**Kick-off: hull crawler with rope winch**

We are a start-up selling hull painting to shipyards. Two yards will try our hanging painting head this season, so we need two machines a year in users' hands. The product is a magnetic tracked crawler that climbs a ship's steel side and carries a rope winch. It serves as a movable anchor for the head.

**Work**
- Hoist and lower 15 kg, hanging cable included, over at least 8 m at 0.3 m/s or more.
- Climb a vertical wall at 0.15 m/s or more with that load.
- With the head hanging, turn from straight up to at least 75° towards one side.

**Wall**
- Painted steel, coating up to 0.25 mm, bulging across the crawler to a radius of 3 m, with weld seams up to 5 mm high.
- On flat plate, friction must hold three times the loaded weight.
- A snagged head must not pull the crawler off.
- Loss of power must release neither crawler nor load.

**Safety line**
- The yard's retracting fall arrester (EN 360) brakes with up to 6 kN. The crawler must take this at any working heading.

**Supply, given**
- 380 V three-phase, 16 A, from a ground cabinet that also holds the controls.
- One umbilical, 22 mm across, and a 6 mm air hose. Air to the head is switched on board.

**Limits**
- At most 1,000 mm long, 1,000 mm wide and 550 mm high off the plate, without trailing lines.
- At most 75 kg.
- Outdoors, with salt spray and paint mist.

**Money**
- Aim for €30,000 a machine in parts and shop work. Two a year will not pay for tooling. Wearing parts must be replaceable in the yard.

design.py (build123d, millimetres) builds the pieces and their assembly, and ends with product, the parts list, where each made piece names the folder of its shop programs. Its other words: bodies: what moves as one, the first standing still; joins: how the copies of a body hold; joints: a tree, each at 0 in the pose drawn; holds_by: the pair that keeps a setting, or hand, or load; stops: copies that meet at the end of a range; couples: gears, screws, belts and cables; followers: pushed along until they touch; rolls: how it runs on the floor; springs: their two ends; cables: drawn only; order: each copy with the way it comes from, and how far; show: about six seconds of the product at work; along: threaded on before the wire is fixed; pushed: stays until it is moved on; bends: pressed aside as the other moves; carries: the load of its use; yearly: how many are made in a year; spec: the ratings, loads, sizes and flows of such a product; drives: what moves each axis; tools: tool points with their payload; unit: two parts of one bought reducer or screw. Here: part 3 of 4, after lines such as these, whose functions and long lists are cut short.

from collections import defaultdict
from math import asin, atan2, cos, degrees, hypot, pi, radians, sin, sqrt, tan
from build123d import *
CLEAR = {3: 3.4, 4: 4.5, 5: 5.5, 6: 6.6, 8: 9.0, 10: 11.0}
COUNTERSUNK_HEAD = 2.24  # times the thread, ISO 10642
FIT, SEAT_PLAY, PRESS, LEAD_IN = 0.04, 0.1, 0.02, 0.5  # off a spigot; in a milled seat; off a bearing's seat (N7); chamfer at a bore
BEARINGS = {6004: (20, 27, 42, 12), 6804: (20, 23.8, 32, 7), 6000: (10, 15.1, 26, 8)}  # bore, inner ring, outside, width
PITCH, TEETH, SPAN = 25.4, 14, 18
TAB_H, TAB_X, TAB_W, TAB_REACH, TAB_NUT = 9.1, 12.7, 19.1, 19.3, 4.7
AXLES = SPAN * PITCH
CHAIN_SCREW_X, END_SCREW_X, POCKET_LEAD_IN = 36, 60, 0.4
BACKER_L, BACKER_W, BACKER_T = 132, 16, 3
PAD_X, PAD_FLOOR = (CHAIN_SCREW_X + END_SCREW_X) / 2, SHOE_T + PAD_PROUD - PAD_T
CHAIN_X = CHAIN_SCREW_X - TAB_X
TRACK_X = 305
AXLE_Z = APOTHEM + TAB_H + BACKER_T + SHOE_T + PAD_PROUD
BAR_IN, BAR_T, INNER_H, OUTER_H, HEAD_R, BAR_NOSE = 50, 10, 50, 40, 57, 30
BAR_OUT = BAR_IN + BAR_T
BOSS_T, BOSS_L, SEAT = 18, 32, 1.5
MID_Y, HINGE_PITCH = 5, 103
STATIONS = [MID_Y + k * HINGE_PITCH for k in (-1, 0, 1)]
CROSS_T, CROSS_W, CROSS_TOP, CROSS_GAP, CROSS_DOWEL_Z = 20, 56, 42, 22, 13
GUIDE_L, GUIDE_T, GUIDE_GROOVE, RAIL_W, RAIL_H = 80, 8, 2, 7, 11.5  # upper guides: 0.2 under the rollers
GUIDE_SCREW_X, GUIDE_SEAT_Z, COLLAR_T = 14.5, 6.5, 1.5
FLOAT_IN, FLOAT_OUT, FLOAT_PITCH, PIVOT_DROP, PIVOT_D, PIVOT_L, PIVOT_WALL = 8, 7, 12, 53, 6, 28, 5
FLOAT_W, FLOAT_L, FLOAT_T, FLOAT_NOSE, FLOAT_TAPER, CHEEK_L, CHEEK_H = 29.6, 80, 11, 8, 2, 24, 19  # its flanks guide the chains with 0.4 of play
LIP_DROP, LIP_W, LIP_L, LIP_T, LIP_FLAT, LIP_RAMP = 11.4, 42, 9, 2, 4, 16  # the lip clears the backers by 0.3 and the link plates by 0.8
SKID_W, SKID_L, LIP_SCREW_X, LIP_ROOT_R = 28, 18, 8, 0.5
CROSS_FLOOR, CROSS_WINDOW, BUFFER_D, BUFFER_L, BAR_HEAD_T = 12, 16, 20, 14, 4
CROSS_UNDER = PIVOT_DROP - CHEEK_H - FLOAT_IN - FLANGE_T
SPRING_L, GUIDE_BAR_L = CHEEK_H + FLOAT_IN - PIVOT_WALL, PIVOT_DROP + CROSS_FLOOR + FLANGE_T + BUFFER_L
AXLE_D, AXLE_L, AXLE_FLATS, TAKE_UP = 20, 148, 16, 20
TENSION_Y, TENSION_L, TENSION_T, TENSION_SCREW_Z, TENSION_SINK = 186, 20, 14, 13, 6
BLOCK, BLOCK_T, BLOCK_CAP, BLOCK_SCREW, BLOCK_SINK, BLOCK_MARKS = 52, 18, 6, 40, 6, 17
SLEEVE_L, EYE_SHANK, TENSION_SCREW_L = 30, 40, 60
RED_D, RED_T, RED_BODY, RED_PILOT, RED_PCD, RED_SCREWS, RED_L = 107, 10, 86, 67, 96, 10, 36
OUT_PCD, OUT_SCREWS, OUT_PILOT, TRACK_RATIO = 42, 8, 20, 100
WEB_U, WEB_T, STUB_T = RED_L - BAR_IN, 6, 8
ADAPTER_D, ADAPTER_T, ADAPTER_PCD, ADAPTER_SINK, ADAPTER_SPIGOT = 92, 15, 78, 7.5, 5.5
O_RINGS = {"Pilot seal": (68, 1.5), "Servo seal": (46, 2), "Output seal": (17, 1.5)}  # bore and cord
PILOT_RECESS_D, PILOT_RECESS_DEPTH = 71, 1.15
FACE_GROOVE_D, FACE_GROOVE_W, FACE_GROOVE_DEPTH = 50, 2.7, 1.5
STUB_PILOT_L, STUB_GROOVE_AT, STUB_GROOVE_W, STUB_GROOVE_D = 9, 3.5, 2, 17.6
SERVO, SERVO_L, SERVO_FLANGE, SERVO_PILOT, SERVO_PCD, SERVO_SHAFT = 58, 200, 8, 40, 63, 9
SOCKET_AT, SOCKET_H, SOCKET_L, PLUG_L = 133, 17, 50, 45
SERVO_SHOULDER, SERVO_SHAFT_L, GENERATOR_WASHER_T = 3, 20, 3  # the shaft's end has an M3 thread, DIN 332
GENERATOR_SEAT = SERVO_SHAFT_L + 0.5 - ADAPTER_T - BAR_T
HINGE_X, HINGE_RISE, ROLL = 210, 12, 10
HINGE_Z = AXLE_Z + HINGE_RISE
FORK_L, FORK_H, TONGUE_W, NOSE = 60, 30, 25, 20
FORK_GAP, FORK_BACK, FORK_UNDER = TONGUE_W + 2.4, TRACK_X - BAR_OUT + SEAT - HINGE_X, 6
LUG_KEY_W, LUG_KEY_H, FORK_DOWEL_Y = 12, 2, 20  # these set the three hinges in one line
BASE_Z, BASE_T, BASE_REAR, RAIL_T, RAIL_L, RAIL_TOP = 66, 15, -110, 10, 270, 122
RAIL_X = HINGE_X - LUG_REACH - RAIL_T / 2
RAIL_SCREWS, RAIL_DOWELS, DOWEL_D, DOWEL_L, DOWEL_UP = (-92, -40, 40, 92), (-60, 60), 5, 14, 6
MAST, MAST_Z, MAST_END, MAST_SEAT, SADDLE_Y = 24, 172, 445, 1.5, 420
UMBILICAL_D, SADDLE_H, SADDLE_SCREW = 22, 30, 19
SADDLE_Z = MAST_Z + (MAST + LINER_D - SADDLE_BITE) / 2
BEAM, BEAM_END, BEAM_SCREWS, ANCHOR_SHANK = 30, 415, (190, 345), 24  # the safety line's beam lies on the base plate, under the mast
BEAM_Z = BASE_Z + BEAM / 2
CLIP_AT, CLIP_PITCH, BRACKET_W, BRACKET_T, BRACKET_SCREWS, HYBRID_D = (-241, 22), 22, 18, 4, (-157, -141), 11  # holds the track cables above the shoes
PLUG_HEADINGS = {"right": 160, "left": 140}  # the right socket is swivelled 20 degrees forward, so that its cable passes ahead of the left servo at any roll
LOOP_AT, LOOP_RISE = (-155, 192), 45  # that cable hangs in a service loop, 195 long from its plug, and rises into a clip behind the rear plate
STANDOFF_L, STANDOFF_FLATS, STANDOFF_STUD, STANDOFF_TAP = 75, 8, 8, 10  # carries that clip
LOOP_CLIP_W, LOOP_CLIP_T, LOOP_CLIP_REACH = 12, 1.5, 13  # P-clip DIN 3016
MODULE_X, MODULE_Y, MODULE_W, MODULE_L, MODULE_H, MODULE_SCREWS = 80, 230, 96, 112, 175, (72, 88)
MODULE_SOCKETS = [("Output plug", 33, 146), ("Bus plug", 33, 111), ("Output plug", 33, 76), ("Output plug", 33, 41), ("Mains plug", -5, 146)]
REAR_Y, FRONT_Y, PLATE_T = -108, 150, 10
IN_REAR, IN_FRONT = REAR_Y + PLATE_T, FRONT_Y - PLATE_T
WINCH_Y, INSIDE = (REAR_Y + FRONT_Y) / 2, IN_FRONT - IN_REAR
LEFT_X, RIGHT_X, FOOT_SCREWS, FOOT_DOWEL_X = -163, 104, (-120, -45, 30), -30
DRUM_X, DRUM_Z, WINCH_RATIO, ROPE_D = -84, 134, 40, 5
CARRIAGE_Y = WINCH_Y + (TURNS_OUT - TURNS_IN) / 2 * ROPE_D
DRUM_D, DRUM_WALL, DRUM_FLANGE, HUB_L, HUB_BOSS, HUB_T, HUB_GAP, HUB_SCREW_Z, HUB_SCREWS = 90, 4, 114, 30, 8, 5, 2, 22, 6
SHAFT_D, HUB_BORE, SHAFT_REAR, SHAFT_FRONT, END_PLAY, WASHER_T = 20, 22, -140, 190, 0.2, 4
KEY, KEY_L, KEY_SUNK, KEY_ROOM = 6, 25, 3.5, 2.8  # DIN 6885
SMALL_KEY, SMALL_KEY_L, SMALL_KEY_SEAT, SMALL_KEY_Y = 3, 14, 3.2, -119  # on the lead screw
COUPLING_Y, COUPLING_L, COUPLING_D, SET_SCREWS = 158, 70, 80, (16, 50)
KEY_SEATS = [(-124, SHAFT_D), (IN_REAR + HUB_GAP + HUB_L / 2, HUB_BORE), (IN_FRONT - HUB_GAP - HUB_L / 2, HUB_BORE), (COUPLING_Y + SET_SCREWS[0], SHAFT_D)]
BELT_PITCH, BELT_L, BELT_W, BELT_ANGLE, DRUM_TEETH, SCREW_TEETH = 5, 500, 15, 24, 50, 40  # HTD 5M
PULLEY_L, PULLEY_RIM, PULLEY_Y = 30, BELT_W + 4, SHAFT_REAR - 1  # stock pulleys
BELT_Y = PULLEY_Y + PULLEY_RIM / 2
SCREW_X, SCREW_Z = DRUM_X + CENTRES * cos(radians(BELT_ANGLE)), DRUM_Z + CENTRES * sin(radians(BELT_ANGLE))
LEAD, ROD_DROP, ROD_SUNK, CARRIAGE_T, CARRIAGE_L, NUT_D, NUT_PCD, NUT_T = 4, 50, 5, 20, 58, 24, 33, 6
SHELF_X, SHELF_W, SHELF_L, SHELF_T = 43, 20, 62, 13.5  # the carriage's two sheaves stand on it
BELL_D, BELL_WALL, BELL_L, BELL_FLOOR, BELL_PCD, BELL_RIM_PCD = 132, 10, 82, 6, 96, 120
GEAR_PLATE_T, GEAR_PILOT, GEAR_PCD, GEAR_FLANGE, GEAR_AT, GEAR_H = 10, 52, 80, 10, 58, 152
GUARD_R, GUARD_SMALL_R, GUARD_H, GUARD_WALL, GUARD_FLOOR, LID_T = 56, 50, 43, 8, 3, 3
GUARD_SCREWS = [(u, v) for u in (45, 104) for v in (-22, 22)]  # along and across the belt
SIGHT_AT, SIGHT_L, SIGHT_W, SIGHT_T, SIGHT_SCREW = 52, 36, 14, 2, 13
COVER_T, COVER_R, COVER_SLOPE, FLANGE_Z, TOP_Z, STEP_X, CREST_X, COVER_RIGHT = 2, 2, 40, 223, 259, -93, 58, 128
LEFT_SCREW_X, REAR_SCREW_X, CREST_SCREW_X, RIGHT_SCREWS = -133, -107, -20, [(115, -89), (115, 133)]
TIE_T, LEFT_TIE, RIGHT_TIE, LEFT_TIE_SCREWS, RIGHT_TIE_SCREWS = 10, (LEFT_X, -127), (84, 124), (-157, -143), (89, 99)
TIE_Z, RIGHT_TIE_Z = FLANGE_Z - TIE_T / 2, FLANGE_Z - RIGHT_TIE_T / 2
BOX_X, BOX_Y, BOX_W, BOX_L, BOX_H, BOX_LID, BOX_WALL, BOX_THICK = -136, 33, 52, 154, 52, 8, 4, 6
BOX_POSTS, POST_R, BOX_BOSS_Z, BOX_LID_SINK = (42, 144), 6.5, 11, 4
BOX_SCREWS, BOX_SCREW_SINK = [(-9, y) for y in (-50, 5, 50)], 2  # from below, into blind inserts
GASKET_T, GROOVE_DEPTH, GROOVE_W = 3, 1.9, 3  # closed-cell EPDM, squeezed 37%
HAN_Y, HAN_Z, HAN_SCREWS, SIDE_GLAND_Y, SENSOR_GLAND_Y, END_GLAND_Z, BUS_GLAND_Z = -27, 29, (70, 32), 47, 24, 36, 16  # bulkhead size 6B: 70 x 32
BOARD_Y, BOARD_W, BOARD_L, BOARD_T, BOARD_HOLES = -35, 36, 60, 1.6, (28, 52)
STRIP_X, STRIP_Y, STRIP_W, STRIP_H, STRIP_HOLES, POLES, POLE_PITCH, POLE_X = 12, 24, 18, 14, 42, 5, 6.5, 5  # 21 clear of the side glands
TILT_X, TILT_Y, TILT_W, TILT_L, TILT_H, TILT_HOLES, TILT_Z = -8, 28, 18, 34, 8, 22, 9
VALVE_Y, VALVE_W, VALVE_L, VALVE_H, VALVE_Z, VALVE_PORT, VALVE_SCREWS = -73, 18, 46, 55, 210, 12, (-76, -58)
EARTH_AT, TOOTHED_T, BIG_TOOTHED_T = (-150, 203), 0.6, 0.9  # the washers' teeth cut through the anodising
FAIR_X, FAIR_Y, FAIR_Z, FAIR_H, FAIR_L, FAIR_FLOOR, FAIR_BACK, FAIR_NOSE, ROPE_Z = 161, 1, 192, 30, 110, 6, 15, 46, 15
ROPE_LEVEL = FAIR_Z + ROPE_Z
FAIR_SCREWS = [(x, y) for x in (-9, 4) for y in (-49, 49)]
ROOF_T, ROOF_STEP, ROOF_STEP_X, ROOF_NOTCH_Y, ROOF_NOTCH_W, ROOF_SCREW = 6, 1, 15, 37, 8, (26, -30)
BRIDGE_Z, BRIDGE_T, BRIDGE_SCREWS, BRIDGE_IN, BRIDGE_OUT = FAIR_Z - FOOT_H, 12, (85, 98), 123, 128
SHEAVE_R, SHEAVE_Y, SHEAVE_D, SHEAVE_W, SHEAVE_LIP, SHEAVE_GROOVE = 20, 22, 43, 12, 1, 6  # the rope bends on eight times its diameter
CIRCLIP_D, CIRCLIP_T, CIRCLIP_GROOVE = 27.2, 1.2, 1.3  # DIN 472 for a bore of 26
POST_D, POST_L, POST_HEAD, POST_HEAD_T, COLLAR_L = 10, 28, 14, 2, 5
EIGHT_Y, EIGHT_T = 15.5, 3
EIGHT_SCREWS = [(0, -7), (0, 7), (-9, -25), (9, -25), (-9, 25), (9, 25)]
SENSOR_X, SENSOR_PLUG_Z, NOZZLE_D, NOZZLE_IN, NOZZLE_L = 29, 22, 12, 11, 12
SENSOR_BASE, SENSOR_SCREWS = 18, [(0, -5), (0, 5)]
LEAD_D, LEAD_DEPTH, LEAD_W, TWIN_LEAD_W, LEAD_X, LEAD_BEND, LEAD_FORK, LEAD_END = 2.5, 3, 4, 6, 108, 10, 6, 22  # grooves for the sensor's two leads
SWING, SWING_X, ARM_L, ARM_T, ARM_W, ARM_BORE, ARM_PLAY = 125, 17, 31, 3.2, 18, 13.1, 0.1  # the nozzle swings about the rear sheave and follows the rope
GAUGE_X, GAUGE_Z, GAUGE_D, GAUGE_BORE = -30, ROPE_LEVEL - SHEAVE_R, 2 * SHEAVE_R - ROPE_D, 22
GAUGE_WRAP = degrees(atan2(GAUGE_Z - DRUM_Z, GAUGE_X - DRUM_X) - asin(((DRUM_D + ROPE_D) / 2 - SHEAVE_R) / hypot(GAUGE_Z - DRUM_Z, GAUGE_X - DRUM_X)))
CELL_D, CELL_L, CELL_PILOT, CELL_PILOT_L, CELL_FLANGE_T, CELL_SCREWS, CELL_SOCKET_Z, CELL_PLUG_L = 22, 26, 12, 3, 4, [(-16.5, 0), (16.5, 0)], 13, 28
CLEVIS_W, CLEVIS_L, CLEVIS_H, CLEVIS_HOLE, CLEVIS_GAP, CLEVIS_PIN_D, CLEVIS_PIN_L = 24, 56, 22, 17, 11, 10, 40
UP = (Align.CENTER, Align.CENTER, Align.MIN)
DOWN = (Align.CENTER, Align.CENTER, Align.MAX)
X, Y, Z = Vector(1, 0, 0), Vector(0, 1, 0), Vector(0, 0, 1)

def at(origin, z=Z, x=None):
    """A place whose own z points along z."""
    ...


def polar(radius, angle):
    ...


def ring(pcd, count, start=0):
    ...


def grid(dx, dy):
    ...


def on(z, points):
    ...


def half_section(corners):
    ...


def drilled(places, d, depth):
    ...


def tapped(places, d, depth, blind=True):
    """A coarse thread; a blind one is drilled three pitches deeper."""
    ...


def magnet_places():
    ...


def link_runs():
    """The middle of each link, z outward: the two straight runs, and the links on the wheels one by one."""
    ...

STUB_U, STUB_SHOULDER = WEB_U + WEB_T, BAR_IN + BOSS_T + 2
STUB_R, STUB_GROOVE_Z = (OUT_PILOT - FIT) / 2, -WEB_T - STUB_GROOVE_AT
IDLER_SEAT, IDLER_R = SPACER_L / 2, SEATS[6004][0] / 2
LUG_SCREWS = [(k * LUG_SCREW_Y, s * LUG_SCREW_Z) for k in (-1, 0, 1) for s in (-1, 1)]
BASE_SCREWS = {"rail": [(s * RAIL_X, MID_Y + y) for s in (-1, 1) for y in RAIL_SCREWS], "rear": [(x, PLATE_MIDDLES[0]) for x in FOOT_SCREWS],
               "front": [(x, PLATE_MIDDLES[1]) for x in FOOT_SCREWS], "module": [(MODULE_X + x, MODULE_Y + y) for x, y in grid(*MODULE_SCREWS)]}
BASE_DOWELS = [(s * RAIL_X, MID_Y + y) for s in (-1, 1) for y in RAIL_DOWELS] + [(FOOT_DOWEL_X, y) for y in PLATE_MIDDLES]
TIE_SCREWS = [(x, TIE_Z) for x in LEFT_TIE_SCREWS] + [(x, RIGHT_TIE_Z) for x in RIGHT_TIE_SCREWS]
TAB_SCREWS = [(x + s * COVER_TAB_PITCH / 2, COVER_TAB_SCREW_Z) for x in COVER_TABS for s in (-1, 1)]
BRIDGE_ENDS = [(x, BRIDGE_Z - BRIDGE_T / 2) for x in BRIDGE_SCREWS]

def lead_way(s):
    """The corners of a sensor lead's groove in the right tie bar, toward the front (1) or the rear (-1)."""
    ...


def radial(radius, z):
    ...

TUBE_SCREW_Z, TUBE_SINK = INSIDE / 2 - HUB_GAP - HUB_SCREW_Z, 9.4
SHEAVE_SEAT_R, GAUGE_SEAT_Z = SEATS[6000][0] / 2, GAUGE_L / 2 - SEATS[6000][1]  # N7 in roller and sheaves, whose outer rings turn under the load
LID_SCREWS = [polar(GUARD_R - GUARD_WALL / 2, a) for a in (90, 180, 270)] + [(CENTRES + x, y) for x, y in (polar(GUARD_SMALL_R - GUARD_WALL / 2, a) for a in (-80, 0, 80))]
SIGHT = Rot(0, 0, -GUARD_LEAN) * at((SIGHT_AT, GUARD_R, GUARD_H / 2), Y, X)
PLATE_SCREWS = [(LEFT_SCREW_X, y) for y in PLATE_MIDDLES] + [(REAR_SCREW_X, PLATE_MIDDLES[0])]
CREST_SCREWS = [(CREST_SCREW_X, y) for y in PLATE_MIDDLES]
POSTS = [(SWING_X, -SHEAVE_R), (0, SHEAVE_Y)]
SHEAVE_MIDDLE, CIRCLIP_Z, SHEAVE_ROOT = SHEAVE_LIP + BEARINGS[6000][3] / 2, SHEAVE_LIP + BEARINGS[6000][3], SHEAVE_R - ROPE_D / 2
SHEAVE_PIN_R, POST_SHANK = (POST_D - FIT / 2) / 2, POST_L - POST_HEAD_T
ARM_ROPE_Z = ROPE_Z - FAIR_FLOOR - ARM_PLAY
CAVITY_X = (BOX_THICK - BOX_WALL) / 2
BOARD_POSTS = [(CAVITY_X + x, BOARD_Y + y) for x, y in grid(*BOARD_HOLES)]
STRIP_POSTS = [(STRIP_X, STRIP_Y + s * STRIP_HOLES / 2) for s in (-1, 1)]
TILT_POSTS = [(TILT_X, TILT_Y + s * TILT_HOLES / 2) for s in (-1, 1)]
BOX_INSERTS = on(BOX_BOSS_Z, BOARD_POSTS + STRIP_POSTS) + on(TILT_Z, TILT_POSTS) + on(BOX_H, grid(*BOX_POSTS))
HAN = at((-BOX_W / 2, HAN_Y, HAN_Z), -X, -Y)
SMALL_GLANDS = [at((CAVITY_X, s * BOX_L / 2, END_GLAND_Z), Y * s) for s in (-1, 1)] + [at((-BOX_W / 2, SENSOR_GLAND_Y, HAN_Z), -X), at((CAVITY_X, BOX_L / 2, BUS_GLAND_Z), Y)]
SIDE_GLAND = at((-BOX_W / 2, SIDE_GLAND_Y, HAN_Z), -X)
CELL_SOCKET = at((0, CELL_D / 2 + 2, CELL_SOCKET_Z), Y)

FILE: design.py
def make_load_pin():  # measures along its y
    end = CELL_L + BEARINGS[6000][3] + 1
    with BuildPart() as pin:
        revolve(half_section([(0, -CELL_PILOT_L), ((CELL_PILOT - FIT) / 2, -CELL_PILOT_L, LEAD_IN), ((CELL_PILOT - FIT) / 2, 0), (CELL_D / 2, 0), (CELL_D / 2, CELL_L - 3, 1), (POST_HEAD / 2, CELL_L - 3),
                              (POST_HEAD / 2, CELL_L), (SHEAVE_PIN_R, CELL_L), (SHEAVE_PIN_R, end, LEAD_IN), (0, end)]), Axis.Z)
        with BuildSketch():
            SlotOverall(2 * CELL_D, CELL_D + 1)
        extrude(amount=CELL_FLANGE_T)
        drilled(on(CELL_FLANGE_T, CELL_SCREWS), CLEAR[4], CELL_FLANGE_T)
        with Locations(CELL_SOCKET):
            Cylinder(5, 5, align=DOWN)
            Cylinder(4, 7, align=UP)
    return pin.part


def make_load_pin_plug():
    return make_turned([(4, 0), (5, 0), (5, 10), (4.5, 11), (3.5, CELL_PLUG_L), (0, CELL_PLUG_L), (0, 8), (4, 8)])


def make_circlip():
    with BuildPart() as clip:
        with BuildSketch():
            Circle(CIRCLIP_D / 2)
            with Locations((0.5, 0)):
                Circle(CIRCLIP_D / 2 - 2.3, mode=Mode.SUBTRACT)
            Polygon((0, 0), polar(CIRCLIP_D, -20), polar(CIRCLIP_D, 20), align=None, mode=Mode.SUBTRACT)
            with Locations(*[polar(CIRCLIP_D / 2 - 2.1, s * 22) for s in (-1, 1)]):
                Circle(2)
                Circle(1, mode=Mode.SUBTRACT)
        extrude(amount=CIRCLIP_T)
    return clip.part


def make_o_ring(name):  # drawn unsqueezed
    bore, cord = O_RINGS[name]
    with BuildPart() as seal:
        Torus((bore + cord) / 2, cord / 2)
    return seal.part


def make_tilt_sensor():
    with BuildPart() as sensor:
        with BuildSketch():
            RectangleRounded(TILT_W, TILT_L, 2)
        extrude(amount=TILT_H)
        drilled(on(TILT_H, [(0, s * TILT_HOLES / 2) for s in (-1, 1)]), CLEAR[3], TILT_H)
    return sensor.part


def make_air_valve():
    with BuildPart() as valve:
        Box(VALVE_W, VALVE_L, VALVE_H, align=UP)
        chamfer(valve.edges().filter_by(Axis.Z), 1)
        with Locations((0, 0, VALVE_H)):
            Cylinder(4, 3, align=UP)
        with Locations(*[at((0, s * VALVE_L / 2, VALVE_PORT), Y * s) for s in (-1, 1)]):
            Cylinder(4.5, 8, align=UP)
        drilled([at((-VALVE_W / 2, y - VALVE_Y, TIE_Z - VALVE_Z), -X) for y in VALVE_SCREWS], CLEAR[4], VALVE_W)
    return valve.part


def make_rope_sensor():
    with BuildPart() as sensor:
        base = (SENSOR_BASE - SEAT_PLAY) / 2
        revolve(half_section([(0, -LEAD_DEPTH), (base, -LEAD_DEPTH, LEAD_IN), (base, 3), (11, 3), (11, 36, 1), (0, 36)]), Axis.Z)
        Box(SENSOR_BASE / 2 + 2, TWIN_LEAD_W - SEAT_PLAY, LEAD_DEPTH, align=(Align.MAX, Align.CENTER, Align.MAX))  # outlet of the two leads
        tapped([at((x, y, -LEAD_DEPTH), -Z) for x, y in SENSOR_SCREWS], 3, 6.5, blind=False)
        with Locations(at((0, 0, SENSOR_PLUG_Z), Y)):
            Cylinder(7.5, 20, align=UP)
            Cylinder(6, 28, align=UP)
    return sensor.part


def make_sensor_plug():
    with BuildPart() as plug:
        revolve(half_section([(6, 0), (7.5, 0), (7.5, 12), (6, 14), (5.5, 42), (0, 42), (0, 9), (6, 9)]), Axis.Z)
    return plug.part


EYES = {10: (12.5, 23, 17.5, 5), 12: (15, 27, 21, 6)}  # collar, height of the ring's middle, ring, wire: DIN 580 M10; rotating eye M12


def make_eye_bolt(d, length):
    collar, high, radius, wire = EYES[d]
    with BuildPart() as bolt:
        revolve(half_section([(0, -length), (d / 2, -length, 0.6), (d / 2, 0), (collar, 0), (collar, 3), (0.8 * d, 0.8 * d), (0, 0.8 * d)]), Axis.Z)
        with Locations(at((0, 0, high), Y)):
            Torus(radius, wire)
    return bolt.part


SHACKLE_D, SHACKLE_L, SHACKLE_W = 8, 48, 24


def make_shackle():
    with BuildPart() as bow:
        with BuildLine(Plane.YZ) as path:
            Line((6, SHACKLE_W / 2), (SHACKLE_L, SHACKLE_W / 2))
            ThreePointArc((SHACKLE_L, SHACKLE_W / 2), (SHACKLE_L + SHACKLE_W / 2, 0), (SHACKLE_L, -SHACKLE_W / 2))
            Line((SHACKLE_L, -SHACKLE_W / 2), (6, -SHACKLE_W / 2))
        with BuildSketch(Plane((0, 6, SHACKLE_W / 2), X, Y)):
            Circle(SHACKLE_D / 2 - 0.1)
        sweep(path=path.line)
        with Locations((0, 0, SHACKLE_W / 2), (0, 0, -SHACKLE_W / 2)):
            Cylinder(9, SHACKLE_D)
        drilled([Pos(0, 0, SHACKLE_W)], SHACKLE_D + 0.2, SHACKLE_W)
        drilled([Location()], SHACKLE_D, SHACKLE_W)
    return bow.part


def make_turned(corners):
    with BuildPart() as piece:
        revolve(half_section(corners), Axis.Z)
    return piece.part


def make_ring(bore, outside, width):
    return make_turned([(bore / 2, 0), (outside / 2, 0), (outside / 2, width), (bore / 2, width)])


def make_pin(d, length):
    return make_turned([(0, 0), (d / 2, 0, d / 10), (d / 2, length, d / 10), (0, length)])


def make_inner_ring(number):
    bore, middle, _, width = BEARINGS[number]
    return make_ring(bore, middle, width)


def make_outer_ring(number):
    _, middle, outside, width = BEARINGS[number]
    return make_ring(middle + 0.1, outside, width)


def make_key(width, length):
    with BuildPart() as key:
        with BuildSketch():
            SlotOverall(length, width)
        extrude(amount=width)
    return key.part


def make_earth_lug():
    with BuildPart() as lug:
        Cylinder(5, 1, align=UP)
        with Locations((0, 9, 0)):
            Box(5, 10, 1, align=UP)
        with Locations((0, 12, 0)):
            Box(5, 8, 4, align=UP)
        drilled([Pos(0, 0, 1)], 5.3, 1)
    return lug.part


def socketed(corners, flats, top, depth):
    with BuildPart() as screw:
        revolve(half_section(corners), Axis.Z)
        with BuildSketch(Plane.XY.offset(top)):
            RegularPolygon(flats / 2, 6, major_radius=False)
        extrude(amount=-depth, mode=Mode.SUBTRACT)
    return screw.part


def make_cap_screw(d, length):  # ISO 4762
    head, flats = {3: (5.5, 2.5), 4: (7, 3), 5: (8.5, 4), 6: (10, 5), 8: (13, 6), 10: (16, 8)}[d]
    return socketed([(0, -length), (d / 2, -length, d / 10), (d / 2, 0), (head / 2, 0), (head / 2, d, d / 10), (0, d)], flats, d, 0.55 * d)


def make_button_screw(d, length):  # ISO 7380
    head, high, flats = {3: (5.7, 1.65, 2), 4: (7.6, 2.2, 2.5), 5: (9.5, 2.75, 3), 8: (14, 4.4, 5)}[d]
    return socketed([(0, -length), (d / 2, -length, d / 10), (d / 2, 0), (head / 2, 0), (head / 2, 0.15 * high), (0.4 * head, 0.6 * high), (0.22 * head, high), (0, high)], flats, high, 0.6 * high)


def make_countersunk_screw(d, length):  # ISO 10642
    head = COUNTERSUNK_HEAD * d
    return socketed([(0, -length), (d / 2, -length, d / 10), (d / 2, (d - head) / 2), (head / 2, 0), (0, 0)], {3: 2, 4: 2.5}[d], 0, 0.45 * d)


SHOULDER_SCREWS = {10: (8, 13, 16, 7), 12: (10, 16, 18, 9)}  # thread and its length, head and its height


def make_shoulder_screw(d, length):  # ISO 7379
    size, reach, head, high = SHOULDER_SCREWS[d]
    r = (d - FIT) / 2
    return socketed([(0, -length - reach), (size / 2, -length - reach, 0.6), (size / 2, -length), (r, -length), (r, 0), (head / 2, 0), (head / 2, high, 1), (0, high)], d / 2, high, high / 2 + 0.5)


def make_set_screw(d, length):  # ISO 4026
    return socketed([(0, -length), (d / 2, -length, d / 10), (d / 2, 0), (0, 0)], d / 2, 0, 0.39 * length)


def make_hexagon(d, flats, high, shank=0, collar=0):
    """A hexagon bolt if it has a shank, else a nut."""
    with BuildPart() as piece:
        with BuildSketch():
            RegularPolygon(flats / 2, 6, major_radius=False)
        extrude(amount=high)
        if collar:
            Cylinder(0.47 * flats, high + collar, align=UP)
        if shank:
            Cylinder(d / 2, shank, align=DOWN)
        else:
            drilled([Pos(0, 0, high + collar)], d, high + collar)
    return piece.part


# ---------------------------------------------------------------- where each copy stands, and the order of assembly
places, bodies, joins, order, sheaves = defaultdict(list), defaultdict(list, frame=[]), [], [], {}


def copy(piece, place, body="frame"):
    places[piece].append(place)
    bodies[body].append(f"{piece}-{len(places[piece])}")
    return bodies[body][-1]


def way_of(place, local=Z):
    return (place * Pos(local)).position - place.position


def put(steps, copies, way, travel=60):
    steps.append({"put": copies, "from": [round(v, 6) for v in way], "travel": travel})
    return copies


def fit(steps, piece, spots, body="frame", way=None, travel=60):
    """Copies of one piece; they come along their own z unless a way is given."""
    return put(steps, [copy(piece, spot, body) for spot in spots], way or way_of(spots[0]), travel)


def screw(steps, kind, d, length, spots, body="frame"):
    return fit(steps, f"{kind} screw M{d}x{length}", spots, body, travel=length + 2)


def group(steps, name, own, way, travel=60):
    steps.append({"group": name, "steps": own})
    put(steps, ["@" + name], way, travel)


def bearing(steps, number, place, inner, outer, way):
    return put(steps, [copy(f"Bearing {number} inner ring", place, inner), copy(f"Bearing {number} outer ring", place, outer)], way)


def join(first, others, kind):
    joins.extend([first, other, kind] for other in others)


def servo(steps, place, body, rotor_body, plug_way):
    """A servo with its four screws and its plug; returns case, rotor and where the cable leaves."""
    socket = at((place * Pos(0, SERVO / 2, -SOCKET_AT)).position, way_of(place, Y), plug_way)
    case, rotor, _ = put(steps, [copy("Servo", place, body), copy("Servo rotor", place, rotor_body), copy("Servo socket", socket, body)], -way_of(place), 40)
    screw(steps, "Cap", 5, 16, [place * at((x, y, -SERVO_FLANGE), -Z) for x, y in ring(SERVO_PCD, 4, 45)], body)
    plug = socket * at((SOCKET_L, 0, SOCKET_H), X)
    fit(steps, "Hybrid plug", [plug], body, travel=12)
    return case, rotor, plug * Pos(0, 0, PLUG_L)


def floating_guide(steps, name, track, pivot, bushes, out):
    """A lower guide with its two lips, pinned to its bar under the cross member."""
    own, rocker = [], f"{name} rocker"
    (buffer,) = fit(steps, "Guide buffer", [pivot * Pos(0, 0, GUIDE_BAR_L - BUFFER_L)], track)
    (bar,) = fit(steps, "Guide bar", [pivot * Rot(0, 0, 90)], name, travel=GUIDE_BAR_L + 25)
    (guide,) = fit(own, "Floating guide", [pivot], rocker)
    lips = fit(own, "Guide lip", [pivot * Pos(0, k * PITCH, -LIP_DROP) for k in (-1, 1)], rocker, way=-Z)
    screw(own, "Cap", 4, 16, [pivot * spot for spot in on(FLOAT_T - PIVOT_WALL, grid(2 * LIP_SCREW_X, 2 * PITCH))], rocker)
    (spring,) = fit(own, "Guide spring", [pivot * Pos(0, 0, PIVOT_WALL)], track)
    group(steps, name, own, -Z)
    join(bar, fit(steps, "Pivot pin", [pivot * at(out * -PIVOT_L / 2, out)], name), "press")
    return {"name": name, "rocker": rocker, "guide": guide, "lips": lips, "bar": bar, "buffer": buffer, "bush": bushes[1], "spring": spring, "pivot": pivot.position}

def track_unit(side, s):
    """One track with its drive and hinges; s is 1 on the right, -1 on the left."""
    steps, named, out = [], {"guides": []}, X * s
    body, drive, idler, rotor = (f"{side} {part}" for part in ("track", "sprocket", "idler", "rotor"))
    unit = Pos(s * TRACK_X, 0, AXLE_Z) * Rot(0, 90 - 90 * s, 0)
    across = lambda u, y, z=0, way=X: unit * at((u, y, z), way)
    upright = lambda u: at((s * (TRACK_X + u), -AXLES / 2, AXLE_Z), out, Y * s)
    rear = -AXLES / 2

    (bar,) = fit(steps, "Inner bar", [across(-BAR_OUT, 0)], body)
    join(bar, fit(steps, "Dowel", [across(SEAT - BAR_OUT + END_PLAY, y) for y in STATIONS], body), "press")
    join(bar, fit(steps, "Dowel", [across(SEAT - BAR_OUT + DOWEL_L - DOWEL_UP, y + FORK_DOWEL_Y, s * HINGE_RISE, -X) for y in STATIONS], body), "press")
    reducer = across(-BAR_IN, rear)
    for u, way in ((-BAR_IN - PILOT_RECESS_DEPTH / 2, X), (PILOT_RECESS_DEPTH / 2 - BAR_OUT, -X)):
        fit(steps, "Pilot seal", [across(u, rear, 0, way)], body)
    _, named["flexspline"], named["generator"] = put(steps, [copy("Reducer housing", reducer, body), copy("Flexspline", reducer, drive), copy("Wave generator", upright(-BAR_IN), rotor)], out)
    screw(steps, "Cap", 5, 20, [reducer * spot for spot in on(RED_T, ring(RED_PCD, RED_SCREWS, 9))], body)
    fit(steps, "Motor adapter", [across(-BAR_OUT, rear)], body, -out)
    screw(steps, "Cap", 5, 16, [across(-BAR_OUT - ADAPTER_T + ADAPTER_SINK, rear + y, z, -X) for y, z in ring(ADAPTER_PCD, 4)], body)
    fit(steps, "Servo seal", [across(FACE_GROOVE_DEPTH / 2 - BAR_OUT - ADAPTER_T, rear, 0, -X)], body)
    named["servo"], named["rotor"], named["plug"] = servo(steps, upright(-BAR_OUT - ADAPTER_T), body, rotor, Vector(*polar(1, PLUG_HEADINGS[side])))
    fit(steps, "Generator washer", [across(GENERATOR_SEAT - BAR_IN, rear)], rotor)  # through the output's bore
    screw(steps, "Cap", 3, 10, [across(GENERATOR_SEAT + GENERATOR_WASHER_T - BAR_IN, rear)], rotor)
    (named["sprocket"],) = fit(steps, "Drive sprocket", [across(0, rear)], drive)
    own = []
    (stub,) = fit(own, "Stub axle", [across(STUB_U, rear)], drive)
    fit(own, "Output seal", [across(STUB_U + STUB_GROOVE_Z - STUB_GROOVE_W / 2, rear, 0, -X)], drive)
    group(steps, f"{side} stub axle", own, out)
    screw(steps, "Cap", 8, 25, [across(STUB_U + STUB_T, rear + y, z) for y, z in ring(OUT_PCD, OUT_SCREWS)], drive)

    for y, where in zip(STATIONS, ("rear", "middle", "front")):
        own, middle = [], at((s * TRACK_X, y, AXLE_Z), -Y * s, out)
        (member,) = fit(own, "Cross member", [middle], body)
        bushes = fit(own, "Flanged bush", [middle * at((0, CROSS_FLOOR, 0), Y)], body) + fit(own, "Flanged bush", [middle * at((0, -CROSS_UNDER, 0), -Y)], body)
        join(member, bushes, "press")
        if y != MID_Y:
            join(member, fit(own, "Dowel", [middle * at((BAR_IN + SEAT + DOWEL_UP - DOWEL_L, CROSS_DOWEL_Z, 0), X)], body), "press")
        group(steps, f"{side} {where} cross member", own, out)
        screw(steps, "Cap", 8, 20, [across(SEAT - BAR_OUT, y, -s * HINGE_RISE, -X)], body)
        named["guides"].append(floating_guide(steps, f"{side} {where} guide", body, Pos(middle.position - Z * PIVOT_DROP), bushes, out))
    uppers = [at((s * TRACK_X, y, AXLE_Z + CROSS_TOP - GUIDE_GROOVE)) for y in STATIONS]
    seats = [guide * Pos(k * GUIDE_SCREW_X, 0, 0) for guide in uppers for k in (-1, 1)]
    fit(steps, "Chain guide", uppers, body)
    fit(steps, "Guide sleeve", seats, body)
    screw(steps, "Button", 4, 12, [seat * Pos(0, 0, GUIDE_SEAT_Z) for seat in seats], body)

    for y in STATIONS:
        hinge = at((s * HINGE_X, y, HINGE_Z), Y, out)
        (named["fork"],) = fit(steps, "Hinge fork", [hinge], body, -out)
        screw(steps, "Cap", 8, 25, [hinge * at((FORK_BACK - FORK_UNDER, 0, 0), -X)], body)
        own = []
        (named["lug"],) = fit(own, "Hinge lug", [hinge])
        for end in (-1, 1):
            join(named["lug"], fit(own, "Flanged bush", [hinge * at((0, 0, end * TONGUE_W / 2), Z * end)]), "press")
        group(steps, f"{side} lug at {y}", own, -out)
        fit(steps, "Hinge pin", [hinge * Pos(0, 0, FORK_L / 2)], body, travel=FORK_L + 18)
        steps.append({"put": [copy("Lock nut M10", hinge * at((0, 0, -FORK_L / 2), -Z), body)], "path": [[0, -17, 0], [0, 0, 60]]})

    own = []
    (named["idler"],) = fit(own, "Idler sprocket", [across(0, -rear)], idler)
    fit(own, "Idler spacer", [across(-IDLER_SEAT, -rear)], body)
    for end in (-1, 1):
        join(named["idler"], bearing(own, 6004, across(end * IDLER_SEAT, -rear, 0, X * end), body, idler, out * end)[1:], "press")
    fit(own, "Idler axle", [across(0, -rear)], body, travel=AXLE_L)
    for end in (-1, 1):
        fit(own, "Idler spacer", [across(end * (IDLER_SEAT + BEARINGS[6004][3]), -rear, 0, X * end)], body)
    group(steps, f"{side} idler", own, out)

    fit(steps, "Outer bar", [across(BAR_IN, 0)], body)
    boss = BAR_IN + BOSS_T
    screw(steps, "Cap", 10, 25, [across(boss - 10, y) for y in STATIONS[::2]], body)
    if s < 0:
        fit(steps, "Eye sleeve", [across(boss, MID_Y)], body)
    fit(steps, "Eye bolt" if s > 0 else "Long eye bolt", [across(boss + SLEEVE_L * (s < 0), MID_Y)], body, travel=75)
    join(stub, bearing(steps, 6004, across(STUB_SHOULDER, rear), drive, body, out)[:1], "press")
    fit(steps, "Bearing block", [upright(boss)], body)
    screw(steps, "Cap", 4, 20, [across(boss + BLOCK_T - BLOCK_SINK, rear + y, z) for y, z in grid(BLOCK_SCREW, BLOCK_SCREW)], body)
    for end in (-1, 1):
        own, seat = [], across(end * BAR_OUT, TENSION_Y, 0, X * end)
        fit(own, "Tension block", [seat], body)
        fit(own, "Nut M6", [seat * at((-TENSION_L / 2, 0, TENSION_T / 2), -X)], body)
        fit(own, "Tension screw", [seat * at((-rear - AXLE_D / 2 - TENSION_SCREW_L - TENSION_Y, 0, TENSION_T / 2), -X)], body)
        group(steps, f"{side} tensioner {end}", own, out * end)
        screw(steps, "Cap", 5, 16, [seat * Pos(0, k * TENSION_SCREW_Z, TENSION_T - TENSION_SINK) for k in (-1, 1)], body)

    named["chains"] = [copy("Chain", unit * Rot(0, turn, 0) * Pos(CHAIN_X, 0, 0), body) for turn in (0, 180)]
    steps.append({"put": named["chains"], "in_place": "opened"})
    for run in link_runs():
        backs = [unit * link * Pos(0, 0, TAB_H + BACKER_T) for link in run]
        put(steps, [bench_shoe(steps, back, body) for back in backs], way_of(backs[0]), 20)
        screw(steps, "Button", 4, 20, [back * Pos(k * CHAIN_SCREW_X, 0, PAD_FLOOR) for back in backs for k in (-1, 1)], body)
    group(order, f"{side} track unit", steps, out, 80)
    screw(order, "Cap", 5, 20, [at((s * (RAIL_X - RAIL_T / 2), y + along, HINGE_Z + up), -out) for y in STATIONS for along, up in LUG_SCREWS])
    return named


def bench_shoe(steps, back, body):
    """Each shoe is loaded aside: the magnets go into their pockets, and the backer shuts them in."""
    own, behind = [], -way_of(back)
    (shoe,) = fit(own, "Shoe", [back], body, travel=20)
    magnets = fit(own, "Magnet", [back * Pos(x, 0, 0) for x in magnet_places()], body, behind, 20)
    fit(own, "Flux backer", [back * Pos(0, 0, -BACKER_T)], body, behind, 10)
    screw(own, "Button", 3, 16, [back * Pos(k * END_SCREW_X, 0, PAD_FLOOR) for k in (-1, 1)], body)
    join(shoe, magnets + fit(own, "Grip pad", [back * Pos(k * PAD_X, 0, PAD_FLOOR) for k in (-1, 1)], body, travel=10), "glue")
    steps.append({"group": f"loaded {shoe}", "steps": own})
    return f"@loaded {shoe}"


def from_below(points, length):
    screw(order, "Cap", 5, length, [at((x, y, BASE_Z - BASE_T), -Z) for x, y in points])


def frame():
    (base,) = fit(order, "Base plate", [Pos(0, 0, BASE_Z - BASE_T)])
    join(base, fit(order, "Dowel", on(BASE_Z + DOWEL_UP - DOWEL_L, BASE_DOWELS)), "press")
    fit(order, "Frame rail", [at((s * RAIL_X, MID_Y, BASE_Z), X * s, Y * s) for s in (-1, 1)], way=Z)
    from_below(BASE_SCREWS["rail"], 25)


def backward(x, y, z):
    return at((x, y, z), -Y, X)


def forward(x, y, z):
    return at((x, y, z), Y, -X)


def sheave(steps, name, middle, body):
    """A sheave about the middle of its groove; its bearing lies between a lip and a circlip."""
    own, half = [], BEARINGS[6000][3] / 2
    (wheel,) = fit(own, "Sheave", [middle * Pos(0, 0, -SHEAVE_MIDDLE)], name)
    join(wheel, bearing(own, 6000, middle * Pos(0, 0, -half), body, name, way_of(middle))[1:], "press")
    join(wheel, fit(own, "Circlip", [middle * Pos(0, 0, half)], name), "snap")
    steps.append({"group": name, "steps": own})
    sheaves[name] = (body, middle.position)
    return "@" + name


def collar(middle, s):
    """Above (1) or under (-1) a sheave's bearing."""
    return middle * at((0, 0, s * (BEARINGS[6000][3] / 2 + COLLAR_L)), -Z * s)


CELLS = {s: at((GAUGE_X, WINCH_Y + s * INSIDE / 2, GAUGE_Z), -Y * s, X * s) * Rot(0, 0, s * GAUGE_WRAP / 2) for s in (-1, 1)}


def load_pin(steps, s):
    """On the inner face of the front (1) or the rear plate (-1)."""
    fit(steps, "Load pin", [CELLS[s]])
    screw(steps, "Button", 4, 12, [CELLS[s] * spot for spot in on(CELL_FLANGE_T, CELL_SCREWS)])


def winch():
    """The winch is built aside between its end plates, and set on the frame's dowels."""
    steps, named = [], {}
    drum, screw_axis = (lambda y, face=forward: face(DRUM_X, y, DRUM_Z)), (lambda y, face=forward: face(SCREW_X, y, SCREW_Z))
    key = lambda own, k: fit(own, "Key", [at((DRUM_X, KEY_SEATS[k][0], DRUM_Z + KEY_SEATS[k][1] / 2 - KEY_SUNK), Z, Y)], "drum")
    end_screws = lambda face, y: (screw(steps, "Cap", 4, 20, [face(x, y, z) for x, z in TIE_SCREWS]), screw(steps, "Cap", 6, 25, [face(x, y, z) for x, z in BRIDGE_ENDS]))

    (rear,) = fit(steps, "Rear plate", [backward(0, IN_REAR, 0)])
    drum_rings = bearing(steps, 6804, drum(IN_REAR, backward), "drum", "frame", Y)
    screw_rings = bearing(steps, 6000, screw_axis(IN_REAR, backward), "lead screw", "frame", Y)
    join(rear, [drum_rings[1], screw_rings[1]], "press")
    load_pin(steps, -1)
    own = []
    (shaft,) = fit(own, "Drum shaft", [drum(SHAFT_REAR)], "drum")
    key(own, 1), key(own, 2)
    fit(own, "Drum hub", [drum(IN_REAR + HUB_GAP)], "drum", -Y, 90)
    (tube,) = fit(own, "Drum tube", [drum(WINCH_Y)], "drum", Y, 300)
    fit(own, "Drum hub", [drum(IN_FRONT - HUB_GAP, backward)], "drum", Y, 90)
    for spots in zip(radial(DRUM_D / 2, -TUBE_SCREW_Z), radial(DRUM_D / 2, TUBE_SCREW_Z)):
        screw(own, "Countersunk", 4, 12, [drum(WINCH_Y) * spot * Pos(0, 0, (COUNTERSUNK_HEAD * 4 - TUBE_SINK) / 2) for spot in spots], "drum")
    own.append({"put": [copy("Rope winding", drum(CARRIAGE_Y), "drum")], "in_place": "wound"})
    join(tube, own[-1]["put"], "linked")
    group(steps, "drum", own, Y)

    own = []
    (roller,) = fit(own, "Measuring roller", [forward(GAUGE_X, WINCH_Y, GAUGE_Z)], "measuring roller")
    for end in (-1, 1):
        join(roller, bearing(own, 6000, at((GAUGE_X, WINCH_Y + end * GAUGE_SEAT_Z, GAUGE_Z), Y * end), "frame", "measuring roller", Y * end)[1:], "press")
    group(steps, "measuring roller", own, Y)

    own, carriage = [], screw_axis(CARRIAGE_Y, backward)
    (block,) = fit(own, "Carriage", [carriage], "carriage")
    for end in (-1, 1):
        join(block, fit(own, "Flanged bush", [carriage * at((0, -ROD_DROP, end * CARRIAGE_L / 2), Z * end)], "carriage"), "press")
    for end, name in ((-1, "rear carriage sheave"), (1, "front carriage sheave")):
        middle = at((SCREW_X + SHELF_X, CARRIAGE_Y + end * SHEAVE_Y, ROPE_LEVEL), -Z)
        fit(own, "Bearing collar", [collar(middle, 1)], "carriage")
        put(own, [sheave(own, name, middle, "carriage")], Z, 30)
        fit(own, "Sheave post", [middle * at((0, 0, -BEARINGS[6000][3] / 2), -Z)], "carriage", travel=POST_L)
        under = middle * Pos(0, 0, BEARINGS[6000][3] / 2 + COLLAR_L + SHELF_T)
        fit(own, "Screw washer", [under], "carriage")
        screw(own, "Button", 4, 12, [under * Pos(0, 0, WASHER_T)], "carriage")
    named["lead screw"], named["nut"] = put(own, [copy("Lead screw", screw_axis(SHAFT_REAR), "lead screw"), copy("Lead nut", carriage * Pos(0, 0, CARRIAGE_L / 2), "carriage")], -Y, 160)
    screw(own, "Button", 4, 16, [carriage * spot for spot in on(CARRIAGE_L / 2 + NUT_T, ring(NUT_PCD, 4, 45))], "carriage")
    group(steps, "level wind", own, Y)
    fit(steps, "Guide rod", [forward(SCREW_X, IN_REAR - ROD_SUNK, SCREW_Z - ROD_DROP)], travel=200)
    fit(steps, "Left tie bar", [Pos(0, WINCH_Y, TIE_Z)], way=Y)
    fit(steps, "Right tie bar", [Pos(0, WINCH_Y, RIGHT_TIE_Z)], way=Y)
    fit(steps, "Fairlead bridge", [Pos(FAIR_X, FAIR_Y, BRIDGE_Z)], way=Y)
    end_screws(backward, REAR_Y)

    own = []
    (front,) = fit(own, "Front plate", [backward(0, FRONT_Y, 0)])
    front_rings = bearing(own, 6804, drum(IN_FRONT), "drum", "frame", -Y)
    far_rings = bearing(own, 6000, screw_axis(IN_FRONT), "lead screw", "frame", -Y)
    join(front, [front_rings[1], far_rings[1]], "press")
    join(shaft, [drum_rings[0], front_rings[0]], "press")
    join(named["lead screw"], [screw_rings[0], far_rings[0]], "press")
    fit(own, "Mast", [Pos(0, FRONT_Y, MAST_Z)], way=Y)
    fit(own, "Toothed washer M10", [backward(0, IN_FRONT, MAST_Z)])
    screw(own, "Cap", 10, 25, [backward(0, IN_FRONT - BIG_TOOTHED_T, MAST_Z)])
    load_pin(own, 1)
    group(steps, "front end", own, Y)
    end_screws(forward, FRONT_Y)

    fit(steps, "Drum spacer", [drum(IN_REAR - BEARINGS[6804][3], backward)], "drum")
    fit(steps, "Bearing collar", [screw_axis(PULLEY_Y + PULLEY_L)], "lead screw", -Y)
    key(steps, 3), key(steps, 0)
    fit(steps, "Small key", [at((SCREW_X, SMALL_KEY_Y, SCREW_Z + SMALL_KEY_SEAT), Z, Y)], "lead screw")
    fit(steps, "Bell housing", [drum(FRONT_Y)])
    screw(steps, "Cap", 5, 16, [drum(FRONT_Y) * spot for spot in on(BELL_FLOOR, ring(BELL_PCD, 4, 45))])
    fit(steps, "Coupling", [drum(COUPLING_Y)], "drum", travel=80)
    fit(steps, "Gearbox plate", [drum(FRONT_Y + BELL_L)])
    gearbox = drum(FRONT_Y + BELL_L + GEAR_PLATE_T)
    screw(steps, "Cap", 4, 20, [gearbox * spot for spot in on(0, ring(BELL_RIM_PCD, 4, 45))])
    motor = at((gearbox * Pos(0, GEAR_H, GEAR_AT)).position, -Z, Y)
    _, named["output"], named["input"] = put(steps, [copy("Gearbox housing", gearbox), copy("Gearbox output", gearbox, "drum"), copy("Gearbox input", motor, "winch rotor")], Y)
    fit(steps, "Cap screw M5x20", [gearbox * spot for spot in on(GEAR_FLANGE, ring(GEAR_PCD, 4, 45))], travel=110)
    fit(steps, "Set screw M6x10", [at((DRUM_X, COUPLING_Y + y, DRUM_Z + SHAFT_D / 2 + KEY - KEY_SUNK + 10)) for y in SET_SCREWS], "drum")
    named["servo"], named["rotor"], named["plug"] = servo(steps, motor, "frame", "winch rotor", -Z)

    guard = drum(REAR_Y, backward) * Rot(0, 0, BELT_ANGLE)
    fit(steps, "Belt guard", [guard])
    screw(steps, "Button", 4, 12, [guard * spot for spot in on(GUARD_FLOOR, GUARD_SCREWS)])
    own = []  # the belt is laid round both pulleys, and the three slide on together
    named["pulleys"] = fit(own, "Screw pulley", [screw_axis(BELT_Y, backward)], "lead screw") + fit(own, "Drum pulley", [drum(BELT_Y, backward)], "drum")
    named["belt"] = copy("Belt", guard * Pos(0, 0, REAR_Y - BELT_Y))
    own.append({"put": [named["belt"]], "in_place": "wound"})
    group(steps, "belt drive", own, -Y)
    for washer, axis, body, d, length in (("Drum washer", drum, "drum", 8, 16), ("Screw washer", screw_axis, "lead screw", 4, 12)):
        fit(steps, washer, [axis(PULLEY_Y, backward)], body)
        screw(steps, "Button", d, length, [axis(PULLEY_Y - WASHER_T, backward)], body)
    fit(steps, "Guard lid", [guard * Pos(0, 0, GUARD_H)])
    screw(steps, "Button", 3, 8, [guard * spot for spot in on(GUARD_H + LID_T, LID_SCREWS)])
    fit(steps, "Sight plate", [guard * SIGHT])
    screw(steps, "Button", 3, 8, [guard * SIGHT * Pos(s * SIGHT_SCREW, 0, SIGHT_T) for s in (-1, 1)])
    group(order, "winch", steps, Z, 100)
    from_below(BASE_SCREWS["rear"] + BASE_SCREWS["front"], 25)
    return named


def anchor_beam():
    fit(order, "Anchor beam", [Pos(0, FRONT_Y, BEAM_Z)], way=Y)
    for piece, y in (("Toothed washer M10", IN_FRONT), ("Cap screw M10x30", IN_FRONT - BIG_TOOTHED_T)):  # through the base plate's window
        order.append({"put": [copy(piece, backward(0, y, BEAM_Z))], "path": [[0, -60, 0], [0, 0, -60]]})
    screw(order, "Cap", 10, 40, [at((0, y, BASE_Z - BASE_T), -Z) for y in BEAM_SCREWS])


FAIRLEAD = Pos(FAIR_X, FAIR_Y, FAIR_Z)
ARM = FAIRLEAD * Pos(*POSTS[0], FAIR_FLOOR + ARM_PLAY)


def fairlead():
    own, swinging, middles = [], [], [FAIRLEAD * spot for spot in on(ROPE_Z, POSTS)]
    (body,) = fit(own, "Fairlead body", [FAIRLEAD])
    (arm,) = fit(swinging, "Nozzle arm", [ARM], "nozzle")
    join(arm, fit(swinging, "Rope nozzle", [ARM * at((ARM_L, SHEAVE_R, ARM_ROPE_Z), X)], "nozzle"), "press")
    group(own, "nozzle", swinging, Z)
    fit(own, "Bearing collar", [collar(middle, -1) for middle in middles])
    put(own, [sheave(own, name, middle, "frame") for name, middle in zip(("rear sheave", "front sheave"), middles)], Z)
    fit(own, "Bearing collar", [collar(middle, 1) for middle in middles], way=Z)
    roof = []
    fit(roof, "Fairlead roof", [FAIRLEAD * Pos(0, 0, FAIR_H - ROOF_T)])
    fit(roof, "Rope sensor", [FAIRLEAD * Pos(SENSOR_X, 0, FAIR_H)])
    screw(roof, "Countersunk", 3, 8, [FAIRLEAD * at((SENSOR_X + x, y, FAIR_H - ROOF_T), -Z) for x, y in SENSOR_SCREWS])
    group(own, "roof", roof, Z)
    post, _ = fit(own, "Sheave post", [FAIRLEAD * spot for spot in on(FAIR_H - POST_HEAD_T, POSTS)])
    fit(own, "Sheave plate", [FAIRLEAD * Pos(0, 0, FAIR_H)])
    screw(own, "Button", 3, 8, [FAIRLEAD * spot for spot in on(FAIR_H + EIGHT_T, EIGHT_SCREWS)])
    screw(own, "Button", 3, 6, [FAIRLEAD * Pos(*ROOF_SCREW, FAIR_H)])
    group(order, "fairlead", own, Z)
    screw(order, "Cap", 5, 70, [FAIRLEAD * spot for spot in on(FAIR_H - ROOF_STEP, FAIR_SCREWS)])
    fit(order, "Sensor plug", [FAIRLEAD * at((SENSOR_X, 20, FAIR_H + SENSOR_PLUG_Z), Y)], travel=12)
    fit(order, "Load pin plug", [cell * CELL_SOCKET for cell in CELLS.values()], travel=12)
    return [arm, body], post


BOX = Pos(BOX_X, BOX_Y, FLANGE_Z + COVER_T)
MODULE = Pos(MODULE_X, MODULE_Y, BASE_Z)
MODULE_PLUGS = [MODULE * at((x, MODULE_L / 2 + 3, z), Y) for _, x, z in MODULE_SOCKETS]
CLIP = Pos(*CLIP_AT, FLANGE_Z - TIE_T)
CLIP_SPACER = backward(LOOP_AT[0], REAR_Y, LOOP_AT[1])
LOOP_CLIP = CLIP_SPACER * Pos(0, 0, STANDOFF_L) * Rot(0, 0, -90 - LOOP_RISE)
ANCHOR = at((0, BEAM_END, BEAM_Z), Y)
SHACKLE = Pos(0, BEAM_END + EYES[12][1], BEAM_Z) * Rot(0, 0, -22) * Pos(0, EYES[12][2] - EYES[12][3] - SHACKLE_D / 2, 0)
CLEVIS = Pos(9, -80, TOP_Z + COVER_T + CLEVIS_H / 2) * Rot(0, 0, 10) * at((0, 0, 0), X)

def electrics():
    put(order, [copy("Supply module", MODULE), copy("Module lid", MODULE * at((MODULE_W / 2, -11, MODULE_H / 2), X))], Z, 100)
    from_below(BASE_SCREWS["module"], 25)
    for (plug, *_), socket in zip(MODULE_SOCKETS, MODULE_PLUGS):
        fit(order, plug, [socket], travel=12)
    fit(order, "Cable bracket", [Pos(0, CLIP_AT[1], FLANGE_Z - TIE_T - BRACKET_T)], way=-X)
    screw(order, "Button", 4, 12, [at((x, CLIP_AT[1], FLANGE_Z - TIE_T - BRACKET_T), -Z) for x in BRACKET_SCREWS])
    fit(order, "Cable clip", [CLIP])
    screw(order, "Button", 4, 8, [CLIP * Pos(0, 0, 1.5)])
    fit(order, "Clip spacer", [CLIP_SPACER], travel=STANDOFF_STUD + 2)
    fit(order, "Loop clip", [LOOP_CLIP], travel=20)
    screw(order, "Button", 5, 10, [LOOP_CLIP * Pos(0, 0, LOOP_CLIP_T)])
    earth = forward(EARTH_AT[0], FRONT_Y, EARTH_AT[1])
    fit(order, "Toothed washer", [earth])
    fit(order, "Earth lug", [earth * Pos(0, 0, TOOTHED_T) * Rot(0, 0, -90)])
    screw(order, "Button", 5, 10, [earth * Pos(0, 0, TOOTHED_T + 1)])
    fit(order, "Box plate", [Pos(0, 0, FLANGE_Z)])
    screw(order, "Button", 4, 10, on(FLANGE_Z + COVER_T, PLATE_SCREWS))

    own = []
    (box,) = fit(own, "Junction box", [BOX])
    inserts = fit(own, "Insert M3", [BOX * spot for spot in BOX_INSERTS])
    inserts = inserts + fit(own, "Insert M3", [BOX * HAN * spot for spot in on(0, grid(*HAN_SCREWS))])
    inserts += fit(own, "Insert M4", [BOX * at((x, y, 0), -Z) for x, y in BOX_SCREWS])
    join(box, inserts, "press")  # knurled, and melted in with a hot tip
    for size, gland in (*[(12, gland) for gland in reversed(SMALL_GLANDS)], (16, SIDE_GLAND)):
        fit(own, f"Gland M{size}", [BOX * gland])
        own.append({"put": [copy(f"Gland nut M{size}", BOX * gland * at((0, 0, -BOX_WALL), -Z))], "path": [[round(v, 6) for v in way_of(gland) * -8], [0, 0, 50]]})
    put(own, [copy("Umbilical socket", BOX * HAN), copy("Umbilical hood", BOX * HAN * Pos(0, 0, 22))], -X)
    screw(own, "Cap", 3, 8, [BOX * HAN * spot for spot in on(4, grid(*HAN_SCREWS))])
    fit(own, "Umbilical gland", [BOX * HAN * Pos(0, 0, 64)])
    group(order, "junction box", own, Z)
    screw(order, "Cap", 4, 16, [BOX * at((x, y, BOX_SCREW_SINK - TIE_T - COVER_T), -Z) for x, y in BOX_SCREWS])
    order.append({"put": [copy("Valve board", BOX * Pos(CAVITY_X, BOARD_Y, BOX_BOSS_Z))], "path": [[0, 0, 5], [0, 8, 0], [0, 0, 60]]})
    screw(order, "Button", 3, 6, [BOX * spot for spot in on(BOX_BOSS_Z + BOARD_T, BOARD_POSTS)])
    fit(order, "Terminal strip", [BOX * Pos(STRIP_X, STRIP_Y, BOX_BOSS_Z)])
    screw(order, "Button", 3, 6, [BOX * spot for spot in on(BOX_BOSS_Z + 2, STRIP_POSTS)])
    fit(order, "Tilt sensor", [BOX * Pos(TILT_X, TILT_Y, TILT_Z)])
    screw(order, "Button", 3, 12, [BOX * spot for spot in on(TILT_Z + TILT_H, TILT_POSTS)])
    own = []
    fit(own, "Junction lid", [BOX * Pos(0, 0, BOX_H)])
    fit(own, "Lid gasket", [BOX * Pos(0, 0, BOX_H + (GROOVE_DEPTH - GASKET_T) / 2)], way=-Z)
    group(order, "junction lid", own, Z)
    screw(order, "Cap", 3, 8, [BOX * spot for spot in on(BOX_H + BOX_LID - BOX_LID_SINK, grid(*BOX_POSTS))])
    fit(order, "Air valve", [Pos(LEFT_X - VALVE_W / 2, VALVE_Y, VALVE_Z)])
    screw(order, "Cap", 4, 25, [at((LEFT_X - VALVE_W, y, TIE_Z), -X) for y in VALVE_SCREWS])
    (cover,) = fit(order, "Cover", [Pos(0, WINCH_Y, FLANGE_Z + COVER_T / 2)])
    screw(order, "Button", 4, 10, on(FLANGE_Z + COVER_T, RIGHT_SCREWS) + on(TOP_Z + COVER_T, CREST_SCREWS))
    screw(order, "Button", 3, 8, [forward(x, FRONT_Y + COVER_T, z) for x, z in TAB_SCREWS])
    return cover


def rigging(cover):
    fit(order, "Saddle liner", [at((0, SADDLE_Y, SADDLE_Z), X)], way=Z)
    fit(order, "Cable saddle", [at((0, SADDLE_Y, MAST_Z + MAST / 2), X)], way=Z)
    seats = on(MAST_Z + MAST / 2 + SADDLE_H, [(0, SADDLE_Y + s * SADDLE_SCREW) for s in (-1, 1)])
    fit(order, "Toothed washer", seats)
    screw(order, "Cap", 5, 40, [seat * Pos(0, 0, TOOTHED_T) for seat in seats])
    fit(order, "Anchor eye", [ANCHOR])
    fit(order, "Shackle", [SHACKLE], "shackle", way_of(SHACKLE, Y))
    fit(order, "Shackle pin", [SHACKLE * Pos(0, 0, (SHACKLE_W + SHACKLE_D) / 2)], "shackle")
    own = []
    (clevis,) = fit(own, "Rope clevis", [CLEVIS])
    fit(own, "Rope thimble", [CLEVIS * Pos(CLEVIS_HOLE, 0, 0)], way=way_of(CLEVIS, X))
    screw(own, "Cap", 6, 25, [CLEVIS * Pos(CLEVIS_HOLE, 0, CLEVIS_W / 2)])
    (pin,) = fit(own, "Clevis pin", [CLEVIS * at((-CLEVIS_HOLE, 0, -CLEVIS_PIN_L / 2), -Z)], "clevis pin")
    (nut,) = fit(own, "Lock nut M8", [CLEVIS * Pos(-CLEVIS_HOLE, 0, CLEVIS_PIN_L / 2)], "clevis pin")
    group(order, "rope end", own, Z)
    join(clevis, [cover], "rests")  # on the wall it hangs by its rope and only leans here
    return [[nut, clevis], [pin, clevis]]


frame()
tracks = {"right": track_unit("right", 1), "left": track_unit("left", -1)}
hoist = winch()
anchor_beam()
nozzle_stop, rope_post = fairlead()
clevis_stops = rigging(electrics())


# ---------------------------------------------------------------- cables
MAINS = ("brown plastic", "black plastic", "grey plastic", "yellow green plastic")


def cable(d, finish, *points):
    """Through points on the frame; (body, point) lies on another body, and a place gives an end and its way out."""
    rows = [p if isinstance(p, tuple) and isinstance(p[0], str) else ("frame", p) for p in points]
    spots = [p.position if isinstance(p, Location) else Vector(p) for _, p in rows]
    through = []
    for k, (body, p) in enumerate(rows):
        ways = [(b - a).normalized() for a, b in zip(spots[max(k - 1, 0) : k + 1], spots[max(k - 1, 0) + 1 : k + 2])]
        way = way_of(p) * (1 if k == 0 else -1) if isinstance(p, Location) else sum(ways, Vector()).normalized()
        through.append([body, [round(v, 2) for v in spots[k]], [round(v, 3) for v in way]])
    return {"d": d, "finish": finish, "through": through}


def coil(x, y, z, radius, rise, turns, start=180):
    """Turns about a line along y."""
    return [(x + u, y + rise * k / 6, z + v) for k in range(int(6 * turns) + 1) for u, v in [polar(radius, start - 60 * k)]]


def in_box(x, y, z):
    return tuple((BOX * Pos(x, y, z)).position)


def rope_run():
    """From the drum over the measuring roller, round the carriage's rear sheave and the fairlead's front one."""
    over = lambda x, z, radius, angle: ("carriage", (x - radius * sin(radians(angle)), CARRIAGE_Y, z + radius * cos(radians(angle))))
    first, second = (sheaves[name][1] for name in ("rear carriage sheave", "front sheave"))
    slant = degrees(asin(2 * SHEAVE_R / (second - first).length) - atan2(second.Y - first.Y, second.X - first.X))
    return ([over(DRUM_X, DRUM_Z, (DRUM_D + ROPE_D) / 2, GAUGE_WRAP), *[over(GAUGE_X, GAUGE_Z, SHEAVE_R, angle) for angle in (GAUGE_WRAP, 0)]]
            + [("carriage", tuple(first + Vector(*polar(SHEAVE_R, 90 - slant * k / 3)))) for k in range(4)]
            + [tuple(second + Vector(*polar(SHEAVE_R, 270 - slant * k / 3))) for k in range(3, -1, -1)])


def load_pin_lead(s):
    """From the rope sensor under the sheave plate and along the right tie bar to the front (1) or the rear load pin (-1)."""
    (x0, y0), _, (_, y1), (x1, _) = [(x, WINCH_Y + y) for x, y in lead_way(s)]
    roof = [at((FAIR_X + x, FAIR_Y + s * TWIN_LEAD_W / 4, FAIR_Z + FAIR_H - LEAD_DEPTH / 2), way) for x, way in ((SENSOR_X - SENSOR_BASE / 2 - 2, -X), (-FAIR_BACK, X))]
    bends = [(x0, y0, X), (LEAD_X + LEAD_BEND, y0, X), (LEAD_X, y0 + s * LEAD_BEND, -Y * s), (LEAD_X, y1 - s * LEAD_BEND, -Y * s), (LEAD_X - LEAD_BEND, y1, X), (x1, y1, X)]
    plug = CELLS[s] * CELL_SOCKET * Pos(0, 0, CELL_PLUG_L)
    return cable(LEAD_D, "black rubber", *roof, *[at((x, y, FLANGE_Z - LEAD_DEPTH / 2), way) for x, y, way in bends], (30, y1, 236), at(plug.position + Vector(16, 0, 20), X), plug)
